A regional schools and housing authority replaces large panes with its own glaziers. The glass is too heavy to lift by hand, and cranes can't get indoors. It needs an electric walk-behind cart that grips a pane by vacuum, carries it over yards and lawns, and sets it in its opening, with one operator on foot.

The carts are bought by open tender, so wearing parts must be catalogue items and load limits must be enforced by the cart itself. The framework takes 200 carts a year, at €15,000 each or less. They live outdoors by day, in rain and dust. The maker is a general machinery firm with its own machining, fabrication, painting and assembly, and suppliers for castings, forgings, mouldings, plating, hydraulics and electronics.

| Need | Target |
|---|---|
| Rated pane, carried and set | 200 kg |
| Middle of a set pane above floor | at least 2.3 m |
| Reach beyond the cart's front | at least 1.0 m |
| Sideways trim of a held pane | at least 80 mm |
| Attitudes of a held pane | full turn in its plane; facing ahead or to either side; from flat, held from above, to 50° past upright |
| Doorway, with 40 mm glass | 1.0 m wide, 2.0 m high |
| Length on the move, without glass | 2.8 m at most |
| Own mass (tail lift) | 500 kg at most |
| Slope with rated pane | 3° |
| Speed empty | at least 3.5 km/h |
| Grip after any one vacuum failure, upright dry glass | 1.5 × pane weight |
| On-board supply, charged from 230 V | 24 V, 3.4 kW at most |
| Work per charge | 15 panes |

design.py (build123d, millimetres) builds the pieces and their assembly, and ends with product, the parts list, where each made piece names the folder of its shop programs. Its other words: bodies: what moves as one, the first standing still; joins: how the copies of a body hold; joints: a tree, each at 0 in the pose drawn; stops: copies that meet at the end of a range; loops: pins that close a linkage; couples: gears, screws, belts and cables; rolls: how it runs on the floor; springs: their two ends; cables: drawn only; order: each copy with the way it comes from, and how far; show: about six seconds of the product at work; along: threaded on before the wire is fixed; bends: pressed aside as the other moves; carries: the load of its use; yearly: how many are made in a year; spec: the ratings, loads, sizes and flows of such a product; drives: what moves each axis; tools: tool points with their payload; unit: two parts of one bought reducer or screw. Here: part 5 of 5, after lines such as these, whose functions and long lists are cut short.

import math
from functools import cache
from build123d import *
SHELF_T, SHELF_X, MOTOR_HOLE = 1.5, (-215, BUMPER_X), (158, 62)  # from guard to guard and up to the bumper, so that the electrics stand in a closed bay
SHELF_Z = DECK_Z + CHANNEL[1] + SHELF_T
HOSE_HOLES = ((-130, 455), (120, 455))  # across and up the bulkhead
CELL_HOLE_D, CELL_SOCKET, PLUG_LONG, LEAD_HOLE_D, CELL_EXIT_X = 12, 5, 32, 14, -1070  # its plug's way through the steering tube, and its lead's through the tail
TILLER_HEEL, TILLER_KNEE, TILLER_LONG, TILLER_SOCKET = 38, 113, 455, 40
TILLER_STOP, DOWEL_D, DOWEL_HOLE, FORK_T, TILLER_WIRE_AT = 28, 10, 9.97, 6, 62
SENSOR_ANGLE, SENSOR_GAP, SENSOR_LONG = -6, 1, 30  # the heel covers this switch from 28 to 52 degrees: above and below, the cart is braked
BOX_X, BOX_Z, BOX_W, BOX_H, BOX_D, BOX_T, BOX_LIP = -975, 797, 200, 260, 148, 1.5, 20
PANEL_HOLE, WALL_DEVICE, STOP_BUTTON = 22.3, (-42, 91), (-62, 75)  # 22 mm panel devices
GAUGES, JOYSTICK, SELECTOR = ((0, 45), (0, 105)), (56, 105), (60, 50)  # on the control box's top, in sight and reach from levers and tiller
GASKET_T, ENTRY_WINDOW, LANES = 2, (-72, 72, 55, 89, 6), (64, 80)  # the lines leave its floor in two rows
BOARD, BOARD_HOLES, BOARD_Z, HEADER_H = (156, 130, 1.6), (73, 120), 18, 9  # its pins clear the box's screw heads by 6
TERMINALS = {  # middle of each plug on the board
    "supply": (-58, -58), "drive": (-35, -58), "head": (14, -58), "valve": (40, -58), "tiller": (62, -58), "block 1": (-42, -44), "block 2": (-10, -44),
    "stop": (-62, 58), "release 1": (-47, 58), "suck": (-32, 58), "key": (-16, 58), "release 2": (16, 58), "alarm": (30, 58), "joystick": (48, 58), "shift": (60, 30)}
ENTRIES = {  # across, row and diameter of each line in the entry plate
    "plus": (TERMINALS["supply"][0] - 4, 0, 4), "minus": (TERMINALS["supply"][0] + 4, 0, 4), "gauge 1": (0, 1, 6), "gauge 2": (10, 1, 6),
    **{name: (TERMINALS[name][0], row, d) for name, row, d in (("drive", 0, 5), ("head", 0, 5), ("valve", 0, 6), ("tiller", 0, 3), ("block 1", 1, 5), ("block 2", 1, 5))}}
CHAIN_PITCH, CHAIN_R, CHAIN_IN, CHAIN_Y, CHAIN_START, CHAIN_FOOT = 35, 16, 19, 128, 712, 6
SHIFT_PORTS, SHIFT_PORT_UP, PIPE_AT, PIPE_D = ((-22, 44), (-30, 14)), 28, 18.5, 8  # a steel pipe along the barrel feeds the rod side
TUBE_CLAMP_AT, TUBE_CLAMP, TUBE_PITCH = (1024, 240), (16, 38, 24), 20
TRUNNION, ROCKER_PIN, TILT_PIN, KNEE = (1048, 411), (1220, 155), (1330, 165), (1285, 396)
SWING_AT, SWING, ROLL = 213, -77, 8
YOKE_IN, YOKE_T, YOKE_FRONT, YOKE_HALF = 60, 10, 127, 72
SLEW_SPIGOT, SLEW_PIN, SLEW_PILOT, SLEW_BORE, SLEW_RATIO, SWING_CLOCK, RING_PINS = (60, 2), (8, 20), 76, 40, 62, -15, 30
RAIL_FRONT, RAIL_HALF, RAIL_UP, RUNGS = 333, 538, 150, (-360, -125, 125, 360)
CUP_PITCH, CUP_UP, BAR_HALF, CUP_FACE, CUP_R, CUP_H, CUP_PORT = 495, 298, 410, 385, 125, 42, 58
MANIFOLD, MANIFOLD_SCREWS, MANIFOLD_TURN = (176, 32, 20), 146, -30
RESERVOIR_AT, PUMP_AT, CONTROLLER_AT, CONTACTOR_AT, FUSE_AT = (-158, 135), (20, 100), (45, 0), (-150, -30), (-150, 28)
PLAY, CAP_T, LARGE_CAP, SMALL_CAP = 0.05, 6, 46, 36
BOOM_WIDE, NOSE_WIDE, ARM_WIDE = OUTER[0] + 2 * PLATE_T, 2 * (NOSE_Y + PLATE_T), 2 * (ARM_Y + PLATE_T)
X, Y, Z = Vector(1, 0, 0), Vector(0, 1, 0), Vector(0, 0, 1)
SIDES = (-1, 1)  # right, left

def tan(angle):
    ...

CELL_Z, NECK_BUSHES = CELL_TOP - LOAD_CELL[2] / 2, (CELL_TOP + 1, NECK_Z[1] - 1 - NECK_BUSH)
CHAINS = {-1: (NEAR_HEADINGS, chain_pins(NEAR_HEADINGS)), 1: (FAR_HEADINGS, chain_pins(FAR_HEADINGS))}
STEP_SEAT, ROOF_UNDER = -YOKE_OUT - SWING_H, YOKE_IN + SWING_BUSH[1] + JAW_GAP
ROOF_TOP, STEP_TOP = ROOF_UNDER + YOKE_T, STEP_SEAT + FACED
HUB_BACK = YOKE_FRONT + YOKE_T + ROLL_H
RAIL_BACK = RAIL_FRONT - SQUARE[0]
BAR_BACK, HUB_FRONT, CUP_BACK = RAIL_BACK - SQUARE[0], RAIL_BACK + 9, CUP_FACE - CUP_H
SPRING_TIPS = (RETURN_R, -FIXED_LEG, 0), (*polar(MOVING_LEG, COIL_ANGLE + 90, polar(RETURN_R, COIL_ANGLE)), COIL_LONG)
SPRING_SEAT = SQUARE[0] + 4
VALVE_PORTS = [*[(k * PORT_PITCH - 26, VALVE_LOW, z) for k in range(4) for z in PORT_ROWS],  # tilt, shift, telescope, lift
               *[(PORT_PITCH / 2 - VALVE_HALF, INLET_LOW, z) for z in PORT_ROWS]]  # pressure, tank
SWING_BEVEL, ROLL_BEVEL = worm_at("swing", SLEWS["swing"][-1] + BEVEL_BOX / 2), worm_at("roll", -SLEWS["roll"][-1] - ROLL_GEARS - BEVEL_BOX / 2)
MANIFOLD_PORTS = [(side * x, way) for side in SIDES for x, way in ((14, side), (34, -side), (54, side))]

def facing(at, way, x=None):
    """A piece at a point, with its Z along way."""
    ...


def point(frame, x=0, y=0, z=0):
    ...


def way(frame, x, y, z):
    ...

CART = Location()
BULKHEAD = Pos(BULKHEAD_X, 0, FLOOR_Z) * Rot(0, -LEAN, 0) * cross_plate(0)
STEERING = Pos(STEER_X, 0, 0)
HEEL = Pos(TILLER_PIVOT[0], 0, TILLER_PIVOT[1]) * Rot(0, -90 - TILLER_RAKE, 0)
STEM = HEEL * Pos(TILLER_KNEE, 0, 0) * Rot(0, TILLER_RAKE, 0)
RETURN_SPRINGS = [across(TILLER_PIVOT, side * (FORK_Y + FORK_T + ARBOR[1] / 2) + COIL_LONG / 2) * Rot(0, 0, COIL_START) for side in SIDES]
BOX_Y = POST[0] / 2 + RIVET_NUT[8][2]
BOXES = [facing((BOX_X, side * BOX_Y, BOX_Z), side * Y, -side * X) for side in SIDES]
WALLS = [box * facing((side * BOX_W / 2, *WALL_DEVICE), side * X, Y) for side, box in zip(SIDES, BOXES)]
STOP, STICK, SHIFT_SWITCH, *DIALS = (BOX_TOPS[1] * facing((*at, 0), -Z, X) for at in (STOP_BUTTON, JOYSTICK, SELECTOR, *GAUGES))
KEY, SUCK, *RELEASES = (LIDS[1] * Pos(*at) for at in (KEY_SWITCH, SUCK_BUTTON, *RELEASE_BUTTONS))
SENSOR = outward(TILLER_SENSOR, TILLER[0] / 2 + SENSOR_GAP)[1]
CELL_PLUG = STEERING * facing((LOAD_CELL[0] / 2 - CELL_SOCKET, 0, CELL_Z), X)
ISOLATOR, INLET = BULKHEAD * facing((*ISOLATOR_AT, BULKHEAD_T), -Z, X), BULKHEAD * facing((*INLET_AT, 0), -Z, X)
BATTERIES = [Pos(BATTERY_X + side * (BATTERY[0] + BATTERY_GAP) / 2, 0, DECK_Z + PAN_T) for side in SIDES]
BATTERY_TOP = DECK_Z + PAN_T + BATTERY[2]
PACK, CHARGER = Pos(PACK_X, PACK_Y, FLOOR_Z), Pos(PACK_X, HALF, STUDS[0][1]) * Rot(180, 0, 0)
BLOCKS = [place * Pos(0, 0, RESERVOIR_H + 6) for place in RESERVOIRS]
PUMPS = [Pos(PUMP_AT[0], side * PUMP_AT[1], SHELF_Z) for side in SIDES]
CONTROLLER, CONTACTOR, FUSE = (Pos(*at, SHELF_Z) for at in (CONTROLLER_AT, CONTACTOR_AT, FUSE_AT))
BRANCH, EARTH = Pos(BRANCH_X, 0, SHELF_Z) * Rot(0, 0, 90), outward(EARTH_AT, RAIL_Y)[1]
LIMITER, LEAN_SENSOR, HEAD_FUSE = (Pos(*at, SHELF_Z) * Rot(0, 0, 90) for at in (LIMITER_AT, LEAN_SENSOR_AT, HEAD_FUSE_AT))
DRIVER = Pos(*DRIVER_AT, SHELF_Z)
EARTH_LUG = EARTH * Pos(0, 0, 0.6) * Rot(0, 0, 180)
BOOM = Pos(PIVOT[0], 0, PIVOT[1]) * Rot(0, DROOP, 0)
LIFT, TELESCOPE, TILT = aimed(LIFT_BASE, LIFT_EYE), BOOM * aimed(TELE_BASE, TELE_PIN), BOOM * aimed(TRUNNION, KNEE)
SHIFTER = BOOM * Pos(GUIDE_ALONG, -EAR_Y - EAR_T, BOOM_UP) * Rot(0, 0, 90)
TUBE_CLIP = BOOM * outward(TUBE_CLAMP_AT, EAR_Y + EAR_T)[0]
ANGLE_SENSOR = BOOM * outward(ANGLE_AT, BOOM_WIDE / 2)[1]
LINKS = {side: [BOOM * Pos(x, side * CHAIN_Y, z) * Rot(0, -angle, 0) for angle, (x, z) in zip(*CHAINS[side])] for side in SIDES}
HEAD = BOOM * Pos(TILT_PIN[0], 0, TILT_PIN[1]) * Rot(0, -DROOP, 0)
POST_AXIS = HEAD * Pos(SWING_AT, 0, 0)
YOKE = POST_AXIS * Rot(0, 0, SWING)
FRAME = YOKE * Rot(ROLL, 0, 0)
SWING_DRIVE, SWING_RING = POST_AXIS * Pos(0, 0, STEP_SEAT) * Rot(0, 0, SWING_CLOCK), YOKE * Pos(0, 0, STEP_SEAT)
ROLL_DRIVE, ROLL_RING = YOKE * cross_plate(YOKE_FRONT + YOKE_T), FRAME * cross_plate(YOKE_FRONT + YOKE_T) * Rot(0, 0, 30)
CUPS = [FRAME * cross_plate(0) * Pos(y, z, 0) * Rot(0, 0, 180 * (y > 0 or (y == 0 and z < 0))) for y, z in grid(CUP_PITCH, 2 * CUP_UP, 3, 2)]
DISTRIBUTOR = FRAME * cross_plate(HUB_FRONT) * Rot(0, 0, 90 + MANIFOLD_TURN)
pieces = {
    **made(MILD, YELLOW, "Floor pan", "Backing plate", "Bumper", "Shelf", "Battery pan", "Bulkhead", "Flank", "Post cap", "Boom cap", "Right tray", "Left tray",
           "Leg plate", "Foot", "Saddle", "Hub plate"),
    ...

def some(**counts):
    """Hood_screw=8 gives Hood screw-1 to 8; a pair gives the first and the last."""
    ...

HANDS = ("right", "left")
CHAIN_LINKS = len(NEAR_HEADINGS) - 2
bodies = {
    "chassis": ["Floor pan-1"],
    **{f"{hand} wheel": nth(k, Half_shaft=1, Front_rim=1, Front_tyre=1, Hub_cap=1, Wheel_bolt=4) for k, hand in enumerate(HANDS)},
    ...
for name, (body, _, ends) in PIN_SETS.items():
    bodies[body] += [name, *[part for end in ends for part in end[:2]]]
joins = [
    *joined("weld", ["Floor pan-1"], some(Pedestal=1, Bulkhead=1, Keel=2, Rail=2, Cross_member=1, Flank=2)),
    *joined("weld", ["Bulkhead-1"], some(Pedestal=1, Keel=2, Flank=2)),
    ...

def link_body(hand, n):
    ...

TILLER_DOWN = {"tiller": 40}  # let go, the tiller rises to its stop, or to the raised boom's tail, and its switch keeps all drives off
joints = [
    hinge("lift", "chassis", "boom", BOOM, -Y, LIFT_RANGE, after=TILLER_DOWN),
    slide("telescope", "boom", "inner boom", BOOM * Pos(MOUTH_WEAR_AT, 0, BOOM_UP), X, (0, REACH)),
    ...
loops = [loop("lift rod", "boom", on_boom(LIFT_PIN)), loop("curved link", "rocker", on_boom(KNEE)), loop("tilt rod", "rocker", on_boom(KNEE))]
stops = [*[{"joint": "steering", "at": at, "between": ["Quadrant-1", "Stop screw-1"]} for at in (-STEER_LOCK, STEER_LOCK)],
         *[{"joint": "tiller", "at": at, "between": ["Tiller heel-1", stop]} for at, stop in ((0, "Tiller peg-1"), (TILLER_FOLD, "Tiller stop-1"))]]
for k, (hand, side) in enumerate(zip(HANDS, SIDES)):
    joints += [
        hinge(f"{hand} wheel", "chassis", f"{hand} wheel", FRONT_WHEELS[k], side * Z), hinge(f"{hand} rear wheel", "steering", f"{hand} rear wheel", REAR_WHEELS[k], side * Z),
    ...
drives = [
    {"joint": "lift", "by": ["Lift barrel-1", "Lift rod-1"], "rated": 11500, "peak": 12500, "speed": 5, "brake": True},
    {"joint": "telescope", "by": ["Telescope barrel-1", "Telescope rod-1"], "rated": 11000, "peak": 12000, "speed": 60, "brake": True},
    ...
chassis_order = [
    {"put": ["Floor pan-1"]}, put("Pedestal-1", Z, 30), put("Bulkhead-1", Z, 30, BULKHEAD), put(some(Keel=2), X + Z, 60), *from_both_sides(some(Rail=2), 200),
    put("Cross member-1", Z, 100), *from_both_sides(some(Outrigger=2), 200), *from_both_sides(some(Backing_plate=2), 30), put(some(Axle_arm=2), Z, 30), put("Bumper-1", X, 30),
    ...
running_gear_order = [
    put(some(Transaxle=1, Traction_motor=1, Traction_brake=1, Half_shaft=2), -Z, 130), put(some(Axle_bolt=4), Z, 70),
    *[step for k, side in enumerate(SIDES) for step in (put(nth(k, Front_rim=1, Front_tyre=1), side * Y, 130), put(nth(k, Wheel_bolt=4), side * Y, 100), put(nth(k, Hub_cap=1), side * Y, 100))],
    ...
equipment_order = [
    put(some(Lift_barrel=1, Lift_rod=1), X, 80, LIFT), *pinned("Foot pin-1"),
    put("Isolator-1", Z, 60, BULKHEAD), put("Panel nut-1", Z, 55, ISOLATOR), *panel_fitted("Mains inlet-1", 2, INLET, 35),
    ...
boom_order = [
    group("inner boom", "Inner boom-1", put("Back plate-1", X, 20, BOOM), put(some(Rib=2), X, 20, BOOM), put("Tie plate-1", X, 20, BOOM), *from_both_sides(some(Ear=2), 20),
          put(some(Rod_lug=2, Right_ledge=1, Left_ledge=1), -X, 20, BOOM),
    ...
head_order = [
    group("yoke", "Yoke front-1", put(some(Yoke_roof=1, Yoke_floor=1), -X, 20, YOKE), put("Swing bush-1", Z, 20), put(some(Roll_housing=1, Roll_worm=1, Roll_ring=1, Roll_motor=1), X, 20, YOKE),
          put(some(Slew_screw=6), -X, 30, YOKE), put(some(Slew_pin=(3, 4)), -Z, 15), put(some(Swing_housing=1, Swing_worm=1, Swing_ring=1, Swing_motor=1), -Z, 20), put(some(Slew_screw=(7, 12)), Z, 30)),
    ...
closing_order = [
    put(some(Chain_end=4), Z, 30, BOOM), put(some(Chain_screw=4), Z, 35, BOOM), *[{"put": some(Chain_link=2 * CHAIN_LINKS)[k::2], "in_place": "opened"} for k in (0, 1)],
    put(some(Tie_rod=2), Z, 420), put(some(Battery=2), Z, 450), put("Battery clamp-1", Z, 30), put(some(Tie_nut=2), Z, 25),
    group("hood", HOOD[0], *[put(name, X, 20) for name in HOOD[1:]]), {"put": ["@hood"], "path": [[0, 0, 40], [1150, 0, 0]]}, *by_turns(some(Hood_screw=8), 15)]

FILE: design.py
# Cables, hoses and tubes
#
# Supply: two 12 V 100 Ah batteries in series -> 200 A fuse -> isolator -> 24 V rail; 25 mm2 power cable. The inlet's earth has its own screw in the keel.
#   24 V rail -> 20 A branch fuse -> the relay board (7 A) and the charger (230 V, 15 A out), on 2.5 mm2 leads.
#   Main contactor (200 A) -> traction controller (120 A) -> traction motor (42 A, 120 A peak) and its spring brake (1 A); the tiller head's throttle and belly switch are the controller's inputs.
#   Main contactor -> starter relay of the power pack -> pump motor (110 A).
#   Main contactor -> 20 A head fuse -> motor driver -> swing motor (11 A) or roll motor (8.5 A; both limited to 15 A; one at a time, from the joystick), on 2.5 mm2 leads.
# Relay board: F1 and F2 (3 A) -> bistable relays K1 and K2, one for each vacuum circuit -> its block's switch -> its pump (1.7 A). They keep their state without supply.
#   The suction button sets them, and throws each block's bistable valve to its reservoir. With the key on, both release buttons held for a second pull K8,
#     which throws the valves over: the reservoirs are shut off, and the cups stay open to the air whether the buttons are held or not.
#   K8 resets K1 and K2 only through both blocks' -1 kPa switches in series, so pumps, buzzer and creep stay on until the pane is free.
#   F4 (2 A), or else a 9 V cell -> K1 or K2 -> buzzer. It sounds if a block reports low vacuum, if a pump's feed is dead (K3, K4), and at overload.
#   F3 (5 A) -> key switch -> stop button -> contactor coil, controller's key input, load limiter with its sensors, and tiller switch.
#     The stop button so cuts the power of all drives and lets the brake close, while the vacuum stays on.
#   Tiller switch -> K5 -> controller's tiller input, lever switches and shift switch: nothing moves while the tiller is let go or pressed right down.
#   Load cell and angle sensor -> load limiter's first relay -> K6, which drops when the rear wheels carry less than 42 kg, and 1 kg more for each degree that the boom is raised.
#     That sounds the buzzer and stops the wheels (controller's enable input), the joystick and, through K7, the pump for every move but telescope in.
#     The key's third position, held against its spring, lets the operator back out with boom and head. It leaves the buzzer on and the wheels braked,
#     is cut by the telescope lever's switch for out, and by the limiter's second relay once any move has made the tail 10 kg lighter still.
#   Lean sensor -> load limiter's third relay, which trips between 3 and 4.4 degrees and drops K6 too. If it alone has tripped, the key's third position
#     also lets the wheels creep, and the controller then takes only the direction opposite to its last run before the trip.
#   K9 keeps the pump off while the controller holds the brake open, and the pump's starter signal takes away the controller's enable: they never run together.
#   The controller gives full speed only while K1 is reset; with suction on, or with that signal lost, it creeps at 0.2 m/s, with ramps of 0.2 m/s2
#     and 42 A at most: 160 N m at the wheels, a third of the 480 N m that the limiter keeps in reserve.
# Oil: pack -> flow valve in the spool valve's inlet -> four sections -> cylinders -> tank; what a regulator doesn't pass returns to the tank at the load's pressure.
# Vacuum: two circuits, each pump -> block and reservoir -> gauge, and -> manifold -> every other cup.

HOSE, TUBE, COIL, RED, BLACK = "black rubber", "#e8641c plastic", "#e6e6de plastic", "red plastic", "black plastic"
FILLET = 3.4  # a bend's radius, in diameters


def on(body, frame, *corners):
    return [(body, (frame * Pos(*corner)).position, None) for corner in corners]


def cart(*corners):
    return on("chassis", CART, *corners)


def aim(body, frame, at, along):
    """A point that is passed in a given direction."""
    return [(body, Vector(point(frame, *at)), Vector(way(frame, *along)))]


def backward(leg):
    return [(body, at, None if along is None else -along) for body, at, along in leg[::-1]]


def cable(d, finish, *legs):
    """Straight from corner to corner, with the corners rounded."""
    corners, through = sum(legs, []), []

    def passes(body, at, along):
        if not through or math.dist(through[-1][1], at) > d / 2:
            through.append([body, [round(v, 2) for v in at], [round(v, 4) for v in along]])

    for k, (body, at, along) in enumerate(corners):
        before, after = at - corners[max(k - 1, 0)][1], corners[min(k + 1, len(corners) - 1)][1] - at
        if along is not None or k in (0, len(corners) - 1):
            passes(body, at, (before + after).normalized() if along is None else along)
        else:
            back = max(FILLET * d * tan(before.get_angle(after) / 2), min(before.length / 4, after.length / 4, 4 * d))
            passes(body, at - before.normalized() * back, before.normalized())
            passes(body, at + after.normalized() * back, after.normalized())
    return {"d": d, "finish": finish, "through": through}


def coil(body, frame, radius, pitch, turns):
    """About the frame's Z, from its X axis."""
    return [corner for k in range(round(4 * turns) + 1) for corner in aim(body, frame * Rot(0, 0, 90 * k), (radius, 0, pitch * k / 4), (0, 2 * math.pi * radius, pitch))]


def grommet(side, across, up, behind, ahead):
    """Forward through the bulkhead, from a corner behind it to a corner ahead of it."""
    x, y = HOSE_HOLES[side > 0]
    return on("chassis", BULKHEAD, (x + across, y + up, -behind), (x + across, y + up, ahead))


def over_pivot(y, out):
    """Up behind the boxes and round the boom's pivot; out: how far outside the innermost line."""
    return aim("chassis", CART, (-1116 - out, y, 780), Z) + aim("chassis", CART, (-1146 - out, y, 1000), Z) + aim("boom", BOOM, (20, y, 114 + out), (1, 0, 0.3))


def through_chain(side, across, up, high, turn):
    """Forward beside the chain, back into its mouth, and through all its links."""
    hand, last, beside = HANDS[side > 0], CHAIN_LINKS + 1, side * (BOOM_WIDE / 2 + 8)
    return (aim("boom", BOOM, (260, beside, high), X) + on("boom", BOOM, (turn, beside, high), (turn, side * (CHAIN_Y + across), CHAINS[side][1][0][1] - up))
            + [corner for n in (0, *range(2, last, 2), last) for corner in aim(link_body(hand, n), LINKS[side][n], (CHAIN_PITCH / 2, side * across, up), X)])


def round_tilt_pin(y, up):
    """Across the tilt axis, where tilting only slackens the line."""
    return aim("nose", BOOM, (TILT_PIN[0] - 45, y, TILT_PIN[1] + up), X) + aim("head", HEAD, (35, y, up), X)


def port_y(k):
    return -BOX_Y - VALVE_PORTS[k][2]


def from_port(k, z):
    """Down out of the valve box."""
    x, y, out = VALVE_PORTS[k]
    return on("chassis", BOXES[0], (x, y - 18, out), (x, z - BOX_Z, out))


def in_box(*corners):
    return on("chassis", BOXES[1], *corners)


def from_board(name, z, shift=0):
    """Straight out of its plug."""
    x, y = TERMINALS[name]
    return in_box((x + shift, y, BOARD_Z + BOARD[2] + HEADER_H), (x + shift, y, z))


def entry(name, z):
    """Down through the entry plate."""
    x, row, _ = ENTRIES[name]
    return aim("chassis", BOXES[1], (x, -BOX_H / 2, LANES[row]), -Y) + in_box((x, z - BOX_Z, LANES[row]))


def out_of_box(name, z):
    return from_board(name, LANES[ENTRIES[name][1]]) + entry(name, z)


def behind(device, out):
    """Into the back of a panel device, from a corner so far behind it."""
    return on("chassis", device, (0, 0, -45 - out), (0, 0, -45))


def cup_line(k, port, y, z, quarters, *corners):
    """From the manifold over the frame, and in a coil from (y, z) to the cup; the second circuit is the first turned round."""
    frame, (x, out) = FRAME * Rot(180 * (port > 2), 0, 0), MANIFOLD_PORTS[port]
    spiral = frame * facing((BAR_BACK + 16, y, z), z * Z, -z * Y) * Rot(0, 0, -90 * quarters)
    return cable(6, COIL, on("frame", DISTRIBUTOR, *[(x, out * (MANIFOLD[1] / 2 + reach), MANIFOLD[2] / 2) for reach in (12, 38)]), on("frame", frame, *corners),
                 coil("frame", spiral, 21, 15, 4 + quarters / 4), aim(f"cup {k + 1}", CUPS[k], (CUP_PORT, 0, CUP_BACK + 4), Z))


NEAR_END, FAR_END = (CHAINS[side][1][-1][1] for side in SIDES)
oil = [
    *[cable(10, HOSE, from_port(8 + k, 655), cart((BOX_X + VALVE_PORTS[8][0], y, z), (-915, y, z)), grommet(-1, across, up, 12, 50), on("chassis", PACK, (-114, 30 - 40 * k, 260), (-74, 30 - 40 * k, 260)))
      for k, (y, z, across, up) in enumerate(((-137.5, 572, -5, -13), (-176, 585, -15, 8)))],
    *[cable(10, HOSE, from_port(6 + k, 576), grommet(-1, across, 0, 20, 80)[1:], cart((-740 + 14 * k, -72, 450)), on("chassis", LIFT, (62 + 30 * k, -72, 40), (62 + 30 * k, -72, -46)),
            aim("lift barrel", LIFT, (62 + 30 * k, -22, -46), Y)) for k, across in enumerate((4, -8))],
    *[cable(10, HOSE, from_port(4 + k, 592), cart((-1128, port_y(k), 592)), aim("chassis", CART, (-1128, port_y(k), 780), Z), aim("chassis", CART, (-1134, -124 - 12 * k, 1000), Z),
            aim("boom", BOOM, (40, -124 - 12 * k, 100), X), on("boom", BOOM, (176 + 30 * k, -124 - 12 * k, 76), (176 + 30 * k, -20, 76))) for k in (0, 1)],
    *[cable(10, HOSE, from_port(2 + k, 605), cart((-1116, port_y(k), 605)), over_pivot(port_y(k), 14 * k), through_chain(-1, 12, up, 123 + 11 * k, 770 + 12 * k),
            aim("inner boom", BOOM, (917 - 12 * k, -CHAIN_Y - 12, NEAR_END + up), X), *[aim("inner boom", SHIFTER, (*port, z), -Z) for z in (64, SHIFT_PORT_UP)])
      for k, (up, port) in enumerate(zip((-6, 6), SHIFT_PORTS))],
    *[cable(10, HOSE, from_port(k, 632 - 13 * k), cart((-1050, 110 + 13 * k, 632 - 13 * k), (-1124, 110 + 13 * k, 632 - 13 * k)), over_pivot(110 + 13 * k, 8),
            through_chain(1, 12, up, 123 + 11 * k, 770 + 12 * k), aim("inner boom", BOOM, (900, CHAIN_Y + 12, FAR_END + up), X), aim("inner boom", BOOM, (950, 94, FAR_END + up), -Y),
            aim("tilt barrel", TILT, (-150, 44, 2.5 * up), -X), aim("tilt barrel", TILT, (-240, 41, 2.5 * up), -X)) for k, up in enumerate((-6, 6))]]

BEFORE_RAILS, BEHIND_RAILS = RAIL_FRONT + 5, RAIL_BACK - 9
vacuum = [
    *[cable(6, COIL, on("chassis", pump, (-40, 0, 98), (-40, 0, 209)), on("chassis", valve, (80, 0, 13), (42, 0, 13))) for pump, valve in zip(PUMPS, BLOCKS)],
    *[cable(6, COIL, on("chassis", dial, (0, 0, -13), (0, 0, -50)), in_box((ENTRIES[f"gauge {k + 1}"][0], 0, LANES[1])), entry(f"gauge {k + 1}", 590 - 9 * k), grommet(1, 18, 1 - 8 * k, 14, 40),
            cart((-420, 135, 610 - 10 * k)), on("chassis", valve, (-100, 9, 13), (-42, 9, 13))) for k, (valve, dial) in enumerate(zip(BLOCKS, DIALS))],
    *[cable(8, TUBE, on("chassis", valve, (-42, -9, 13), (-90, -9, 13)), cart((-440, -62 + 10 * k, 622), (-720, -62 + 10 * k, 622)), backward(grommet(-1, 12, 9 - 18 * k, 26, 40)),
            cart((-930, -97, 590 - 16 * k), (-1116 - 12 * k, -97, 602 - 10 * k)), over_pivot(-97, 10 + 10 * k), through_chain(-1, -2, up, 166 + 9 * k, 790 + 10 * k),
            aim("inner boom", BOOM, (930, -CHAIN_Y, NEAR_END + up - 2), (1, 0, -0.2)),
            *[aim("inner boom", TUBE_CLIP, (x, math.copysign(TUBE_PITCH / 2, up), TUBE_CLAMP[2] / 2), X) for x in (-TUBE_CLAMP[0], TUBE_CLAMP[0])],
            aim("nose", BOOM, (1200, -70, 200 + up), (1, 0, -0.4)), round_tilt_pin(-64, up),
            coil("head", HEAD * facing((68 + 9 * k, -92, 30), X, Y), 29, 18, 4), on("head", HEAD, (146 + 11 * k, -62, 150), (SWING_AT - 5 + 10 * k, -4, 150)),
            aim("head", POST_AXIS, (10 * k - 5, -4, ROOF_TOP + CAP_T), -Z), aim("head", POST_AXIS, (10 * k - 5, -4, YOKE_IN - 2), -Z), aim("yoke", YOKE, (55, 10 * k - 5, 0), X),
            aim("yoke", YOKE, (HUB_BACK - 10, 10 * k - 5, 0), X), aim("frame", DISTRIBUTOR, (24 * k - 12, 0, -14), Z)) for k, (valve, up) in enumerate(zip(BLOCKS, (-5, 5)))],
    *[cup_line(5 - k if turned_round else k, port + 3 * turned_round, *rest) for turned_round in (False, True) for k, port, *rest in (
        (1, 1, -419, 208, 1, (BEFORE_RAILS, -98, 10), (BEFORE_RAILS, -152, 20), (BEHIND_RAILS, -270, 30), (BAR_BACK - 2, -353, 201)),
        (5, 0, 425, 203, 3, (BEFORE_RAILS, 98, -40), (BEFORE_RAILS, 152, -30), (BEHIND_RAILS, 270, 0), (BEHIND_RAILS, 368, 197)),
        (2, 2, -72, -207, 2, (BEFORE_RAILS, 40, -116), (BEFORE_RAILS, -10, -181), (RAIL_BACK + 21, -93, -201)))]]

MINUS, PLUS = ((place.position.X, -130) for place in BATTERIES)
STUD_Z = BATTERY_TOP + 11
power = [
    cable(9, RED, cart((MINUS[0] + 4, 130, STUD_Z), (PLUS[0] - 4, 130, STUD_Z))),
    cable(9, RED, cart((PLUS[0], -126, STUD_Z), (PLUS[0], FUSE_AT[1], STUD_Z)), on("chassis", FUSE, (-26, 0, STUD_Z - SHELF_Z), (-26, 0, 48))),
    cable(9, RED, on("chassis", FUSE, (26, 0, 48), (26, 0, 230)), cart((-400, 95, 502), (-700, 173, 550)), on("chassis", ISOLATOR, (-12, 0, -90), (-12, 0, -40))),
    cable(9, RED, on("chassis", ISOLATOR, (12, 0, -40), (12, 0, -110)), cart((-620, 180, 565), (-400, 80, 520)), on("chassis", CONTACTOR, (-20, 0, 246), (-20, 0, 88))),
    cable(9, RED, on("chassis", CONTACTOR, (20, 0, 88), (20, 0, 128)), on("chassis", CONTROLLER, (-40, -33, 128), (-40, -33, 56))),
    cable(9, RED, on("chassis", CONTACTOR, (20, -4, 80), (20, -40, 80), (20, -40, 260)), cart((-420, -84, 592)), on("chassis", PACK, (11, 76, 442), (11, 76, 404))),
    cable(9, BLACK, cart((*MINUS, STUD_Z + 7), (*MINUS, 540)), on("chassis", PACK, (57, 0, 390))),
    cable(9, BLACK, cart((MINUS[0], -126, STUD_Z), (MINUS[0], -50, STUD_Z + 6), (-380, -50, 474), (-100, -50, 474)), on("chassis", CONTROLLER, (-40, -11, 170), (-40, -11, 56))),
    *[cable(8, finish, on("chassis", CONTROLLER, (-40, y, 56), (-40, y, 104)), cart(*[(MOTOR_HOLE[0] - 8, MOTOR_HOLE[1] + y - 22, z) for z in (SHELF_Z + 104, 214)])) for finish, y in ((RED, 11), (BLACK, 33))],
    cable(7, BLACK, on("chassis", INLET, (0, 0, -30), (0, 0, -40)), on("chassis", CHARGER, (-90, 43, 50))),
    cable(5, RED, on("chassis", CHARGER, (70, 40, -65), (70, 40, -90)), cart((-400, 66, 488), (-220, 8, 488)), on("chassis", BRANCH, (6, -14, 216), (-12, -14, 90), (-26, -2, 48))),
    cable(7, RED, on("chassis", CONTACTOR, (-20, 4, 80), (-20, 32, 80)), on("chassis", BRANCH, (26, 0, 80), (26, 0, 48))),
    cable(5, RED, on("chassis", CONTACTOR, (24, 0, 80), (56, 0, 80)), on("chassis", HEAD_FUSE, (11, 0, 80), (11, 0, 44))),
    cable(4, RED, on("chassis", HEAD_FUSE, (-11, 0, 44), (-11, 0, 132)), cart((60, -60, 404)), on("chassis", DRIVER, (0, -22, 128), (0, -22, 84))),
    cable(4, BLACK, on("chassis", CONTROLLER, (-35, -11, 52), (-12, -11, 52), (-12, -11, 120)), on("chassis", DRIVER, (-12, -22, 120), (-12, -22, 84))),
    cable(3, "green plastic", on("chassis", INLET, (-10, 0, -24), (-56, 0, -24)), on("chassis", EARTH_LUG, (46, 0, 3), (18, 0, 3))),
    cable(5, BLACK, on("chassis", CHARGER, (80, 20, -65), (80, 20, -86)), cart((-530, 80, 488), (-530, -130, STUD_Z), (MINUS[0] - 4, -130, STUD_Z)))]

MOTOR_LEAD = STEP_SEAT - 60  # where the swing motor takes its cable
controls = [
    cable(4, RED, from_board("supply", LANES[0], -2.5), entry("plus", 622), grommet(1, -9, 18, 14, 36), cart((-480, 30, 580)), on("chassis", BRANCH, (-10, 0, 228), (-14, 0, 90), (-26, 0, 48))),

    cable(4, BLACK, from_board("supply", LANES[0], 2.5), entry("minus", 614), grommet(1, -10, 12, 14, 36), cart((-600, 62, 600), (-560, -40, 520), (MINUS[0], -126, STUD_Z + 4))),
    cable(5, BLACK, out_of_box("drive", 604), grommet(1, -9, 6, 14, 36), cart((-500, 60, 610), (-215, 0, 540)), on("chassis", CONTACTOR, (-60, 0, 40), (-36, 0, 40))),
    cable(5, BLACK, out_of_box("head", 594), grommet(1, -1, -1, 14, 36), cart((-600, 132, 612), (-290, 192, 560), (-20, 190, 470)), on("chassis", DRIVER, (-6, 20, 128), (-6, 20, 84))),
    cable(4, BLACK, on("chassis", CONTACTOR, (36, 12, 54), (55, 12, 54)), on("chassis", LIMITER, (-50, 10, 54), (-20, 10, 54))),
    cable(4, BLACK, on("chassis", LEAN_SENSOR, (12, 18, 12)), on("chassis", LIMITER, (12, -20, 12))),
    cable(4, BLACK, on("boom", ANGLE_SENSOR, (0, 18, 12)), aim("boom", BOOM, (-46, 68, 20), -Z), aim("chassis", CART, (-1100, 68, 900), -Z), cart((-1100, 68, 610), (-940, 80, 608)),
          grommet(1, -17, 6, 20, 36), cart((-600, 124, 598), (-290, 192, 538)), on("chassis", LIMITER, (12, -10, 178), (12, -10, 64))),
    cable(4, BLACK, on("chassis", CELL_PLUG, (0, 0, PLUG_LONG)), cart((CELL_EXIT_X, 0, CELL_Z)),
          aim("chassis", CART, (CELL_EXIT_X, 0, 618), Z), aim("chassis", CART, (CELL_EXIT_X, 20, 636), Y), aim("chassis", CART, (-1040, 56, 605), (1, 0.2, -0.1)),
          cart((-940, 72, 600)), grommet(1, -19, -1, 20, 36), cart((-600, 124, 590), (-290, 192, 530)), on("chassis", LIMITER, (12, 0, 170), (12, 0, 64))),
    cable(3, BLACK, on("steering", SENSOR, (0, 0, SENSOR_LONG), (0, 0, SENSOR_LONG + 14)), on("steering", STEERING, (0, 61, 672)), aim("steering", STEERING, (6, 14, 676), (1, -1, 0)),
          aim("chassis", CART, (-1090, 50, 650), (1, 1, -0.2)), backward(out_of_box("tiller", 648))),
    cable(4, BLACK, on("chassis", CONTACTOR, (36, 0, 40), (70, 0, 40)), on("chassis", CONTROLLER, (-70, -56, 74), (33, -20, 74), (33, -20, 54))),
    *[cable(5, BLACK, out_of_box(f"block {k + 1}", 618 - 11 * k), grommet(1, 7, 17 - 8 * k, 14, 36), cart((-480, 75 + 30 * k, 630)), on("chassis", valve, (-16, 0, 100), (-16, 0, 60))) for k, valve in enumerate(BLOCKS)],
    *[cable(4, BLACK, on("chassis", valve, (30, 0, 44), (70, 0, 44)), on("chassis", pump, (20, 0, 130), (20, 0, 61))) for pump, valve in zip(PUMPS, BLOCKS)],
    cable(4, BLACK, on("chassis", CONTROLLER, (33, 20, 54), (33, 20, 72)), cart((MOTOR_HOLE[0] + 12, 20, SHELF_Z + 72), *[(MOTOR_HOLE[0] + 12, MOTOR_HOLE[1], z) for z in (SHELF_Z + 72, 235)], (200, 172, 170), (175, 172, 170))),
    cable(3, BLACK, on("chassis", CHARGER, (60, 20, -65), (60, 20, -100)), cart((-400, 50, 530), (-60, 8, 500)), on("chassis", CONTROLLER, (40, 8, 110), (40, 8, 54))),
    cable(6, BLACK, on("tiller", STEM, (TILLER_LONG, 0, 8)), on("tiller", HEEL, (TILLER_KNEE, 0, 5), (TILLER_WIRE_AT + 20, 0, 6)), aim("tiller", HEEL, (TILLER_WIRE_AT, 0, -14.5), (-1, 0, -1)),
          aim("steering", STEERING, (-30, 0, 704), (1, 0, -0.5)), aim("steering", STEERING, (0, 0, 682), (1, 0, -1)), aim("chassis", CART, (-1060, 62, 600), (1, 0.3, 0)), cart((-950, 82, 594)), grommet(1, -14, -8, 30, 36), cart((-500, 92, 560), (-60, 0, 512)),
          on("chassis", CONTROLLER, (26, 0, 130), (26, 0, 54))),
    cable(6, BLACK, out_of_box("valve", 638), cart((-1024, 40, 638), (-1024, -66, 638), (-1024, -66, 857)), on("chassis", BOXES[0], (-17, 60, 28))),
    cable(4, BLACK, on("chassis", BOXES[0], (76, 60, 91), (90, 60, 91), (88, 0, 91), (78, -100, 100), (78, -196, 100)), grommet(-1, 3, 16, 16, 30), cart((-730, -84, 570)), on("chassis", PACK, (-50, 76, 370), (-22, 76, 370))),
    *[cable(7, BLACK, on("chassis", DRIVER, (-24, 8 + 14 * k, 70), (-60, 8 + 14 * k, 70)), cart((-10, 204 + 10 * k, 445), (-300, 204 + 10 * k, 520), (-600, 140 + 10 * k, 585)),
            backward(grommet(1, -6 + 10 * k, -17, 30, 40)), cart((-980, 94 + 9 * k, 584), (-1124, 88 + 9 * k, 604)), over_pivot(88 + 9 * k, 8), through_chain(1, -2, up, 166 + 9 * k, 790 + 10 * k),
            aim("inner boom", BOOM, (940, CHAIN_Y - 2, FAR_END + up), X), aim("inner boom", BOOM, (1050, 134, 340 + up), (1, 0, -1)), aim("nose", BOOM, (1200, 70, 205 + up), (1, 0, -0.5)), round_tilt_pin(64, up), *last)
      for k, (up, *last) in enumerate((  # swing, roll
          (-5, on("head", HEAD, (85, 70, -5), (105, 84, MOTOR_LEAD)), on("head", SWING_DRIVE, (SWING_BEVEL.X - 31, SWING_BEVEL.Y, MOTOR_LEAD - STEP_SEAT))),
          (5, on("head", HEAD, (130, 58, 5), (150, 58, 150), (SWING_AT, 6, 150)), aim("head", POST_AXIS, (0, 6, ROOF_TOP + CAP_T), -Z), aim("head", POST_AXIS, (0, 6, 10), -Z),
           aim("yoke", YOKE, (22, -14, -26), (1, -1, -0.6)), on("yoke", ROLL_DRIVE, (-100, -28, 0), *[(ROLL_BEVEL.X - out, up, ROLL_BEVEL.Z) for out, up in ((56, 20), (56, 112), (28, 112))]))))],
    cable(4, BLACK, from_board("stop", STOP_BUTTON[1]), behind(STOP, 28)[1:]),
    cable(4, BLACK, from_board("shift", SELECTOR[1]), behind(SHIFT_SWITCH, 28)[1:]),
    cable(4, BLACK, from_board("joystick", JOYSTICK[1]), aim("chassis", STICK, (0, 0, -45), Z)),
    cable(4, BLACK, from_board("alarm", WALL_DEVICE[1] - 12), behind(WALLS[1], 22)),
    *[cable(4, BLACK, from_board(name, z), behind(device, BOX_D + BOX_T - 45 - z)) for name, z, device in (("key", 88, KEY), ("suck", 88, SUCK), ("release 1", 90, RELEASES[0]), ("release 2", 72, RELEASES[1]))]]
cables = oil + vacuum + power + controls

# The drives hold the payload everywhere, but tipping limits it, and the load limiter enforces that: 200 kg with the boom in and the pane aside, flat or raised by 35 degrees,
# but 130 kg straight ahead of a level boom, and 38 kg at full reach.
PAYLOAD = 200
product = {
    "name": "Walk-behind glazing robot with six vacuum cups", "yearly": 200, "pieces": pieces, "bodies": bodies, "joins": joins, "joints": joints, "stops": stops, "loops": loops, "drives": drives,
    "couples": [*[{"follows": f"{name.lower()} worm", "drive": joint, "ratio": SLEW_RATIO, "between": [f"{name} worm-1", f"{name} ring-1"], "unit": True} for name, joint in (("Swing", "swing"), ("Roll", "rotation"))],
                {"follows": "roller", "drive": "telescope", "between": ["Roller-1", "Inner boom-1"], "friction": True}],
    "rolls": {"along": [1, 0, 0], "wheels": [[f"{hand} {joint}", f"{piece}-{k + 1}"] for k, hand in enumerate(HANDS) for joint, piece in (("wheel", "Front tyre"), ("rear wheel", "Rear tyre"))]},
    "springs": [{"copy": f"Cup spring-{k + 1}", "from": ["frame", point(place, z=BAR_BACK + SPRING_SEAT)], "to": [f"cup {k + 1}", point(place, z=CUP_BACK)]} for k, place in enumerate(CUPS)]
    + [{"copy": f"Tiller spring-{k + 1}", "from": ["steering", point(place, *SPRING_TIPS[0])], "to": ["tiller", point(place, *SPRING_TIPS[1])]} for k, place in enumerate(RETURN_SPRINGS)],
    "bends": [[f"Lock clip-{k}", f"Lock pin-{k}"] for k in (1, 2)],
    "tools": [{"on": "Frame hub-1", "at": point(FRAME, CUP_FACE), "payload_kg": PAYLOAD}],
    "cables": cables,
    "order": chassis_order + running_gear_order + equipment_order + boom_order + head_order + closing_order,
    "show": [{"move": TILLER_DOWN, "seconds": 0.5}, {"move": {"swing": -SWING, "rotation": -ROLL, "roll": 300}, "seconds": 1.5}, {"move": {"lift": 32, "tilt": -32, "telescope": 300}, "seconds": 2},
             {"move": {"rotation": 90 - ROLL, "side shift": 40}, "seconds": 1.5}, {"move": {"lift": 0, "tilt": -90, "telescope": 450, "side shift": 0}, "seconds": 2}],
    "carries": [{"on": some(Cup_plate=6), "newtons": PAYLOAD * 9.81}],
    "spec": {"grams": 460000, "volts": 24, "watts": 3400,
             "flows": [{"of": "air", "bar": 0.75, "in": point(CUPS[0], CUP_PORT, 0, CUP_BACK + 35), "out": point(CUPS[0], CUP_PORT, 0, CUP_BACK + 5), "bore": 5}]}}
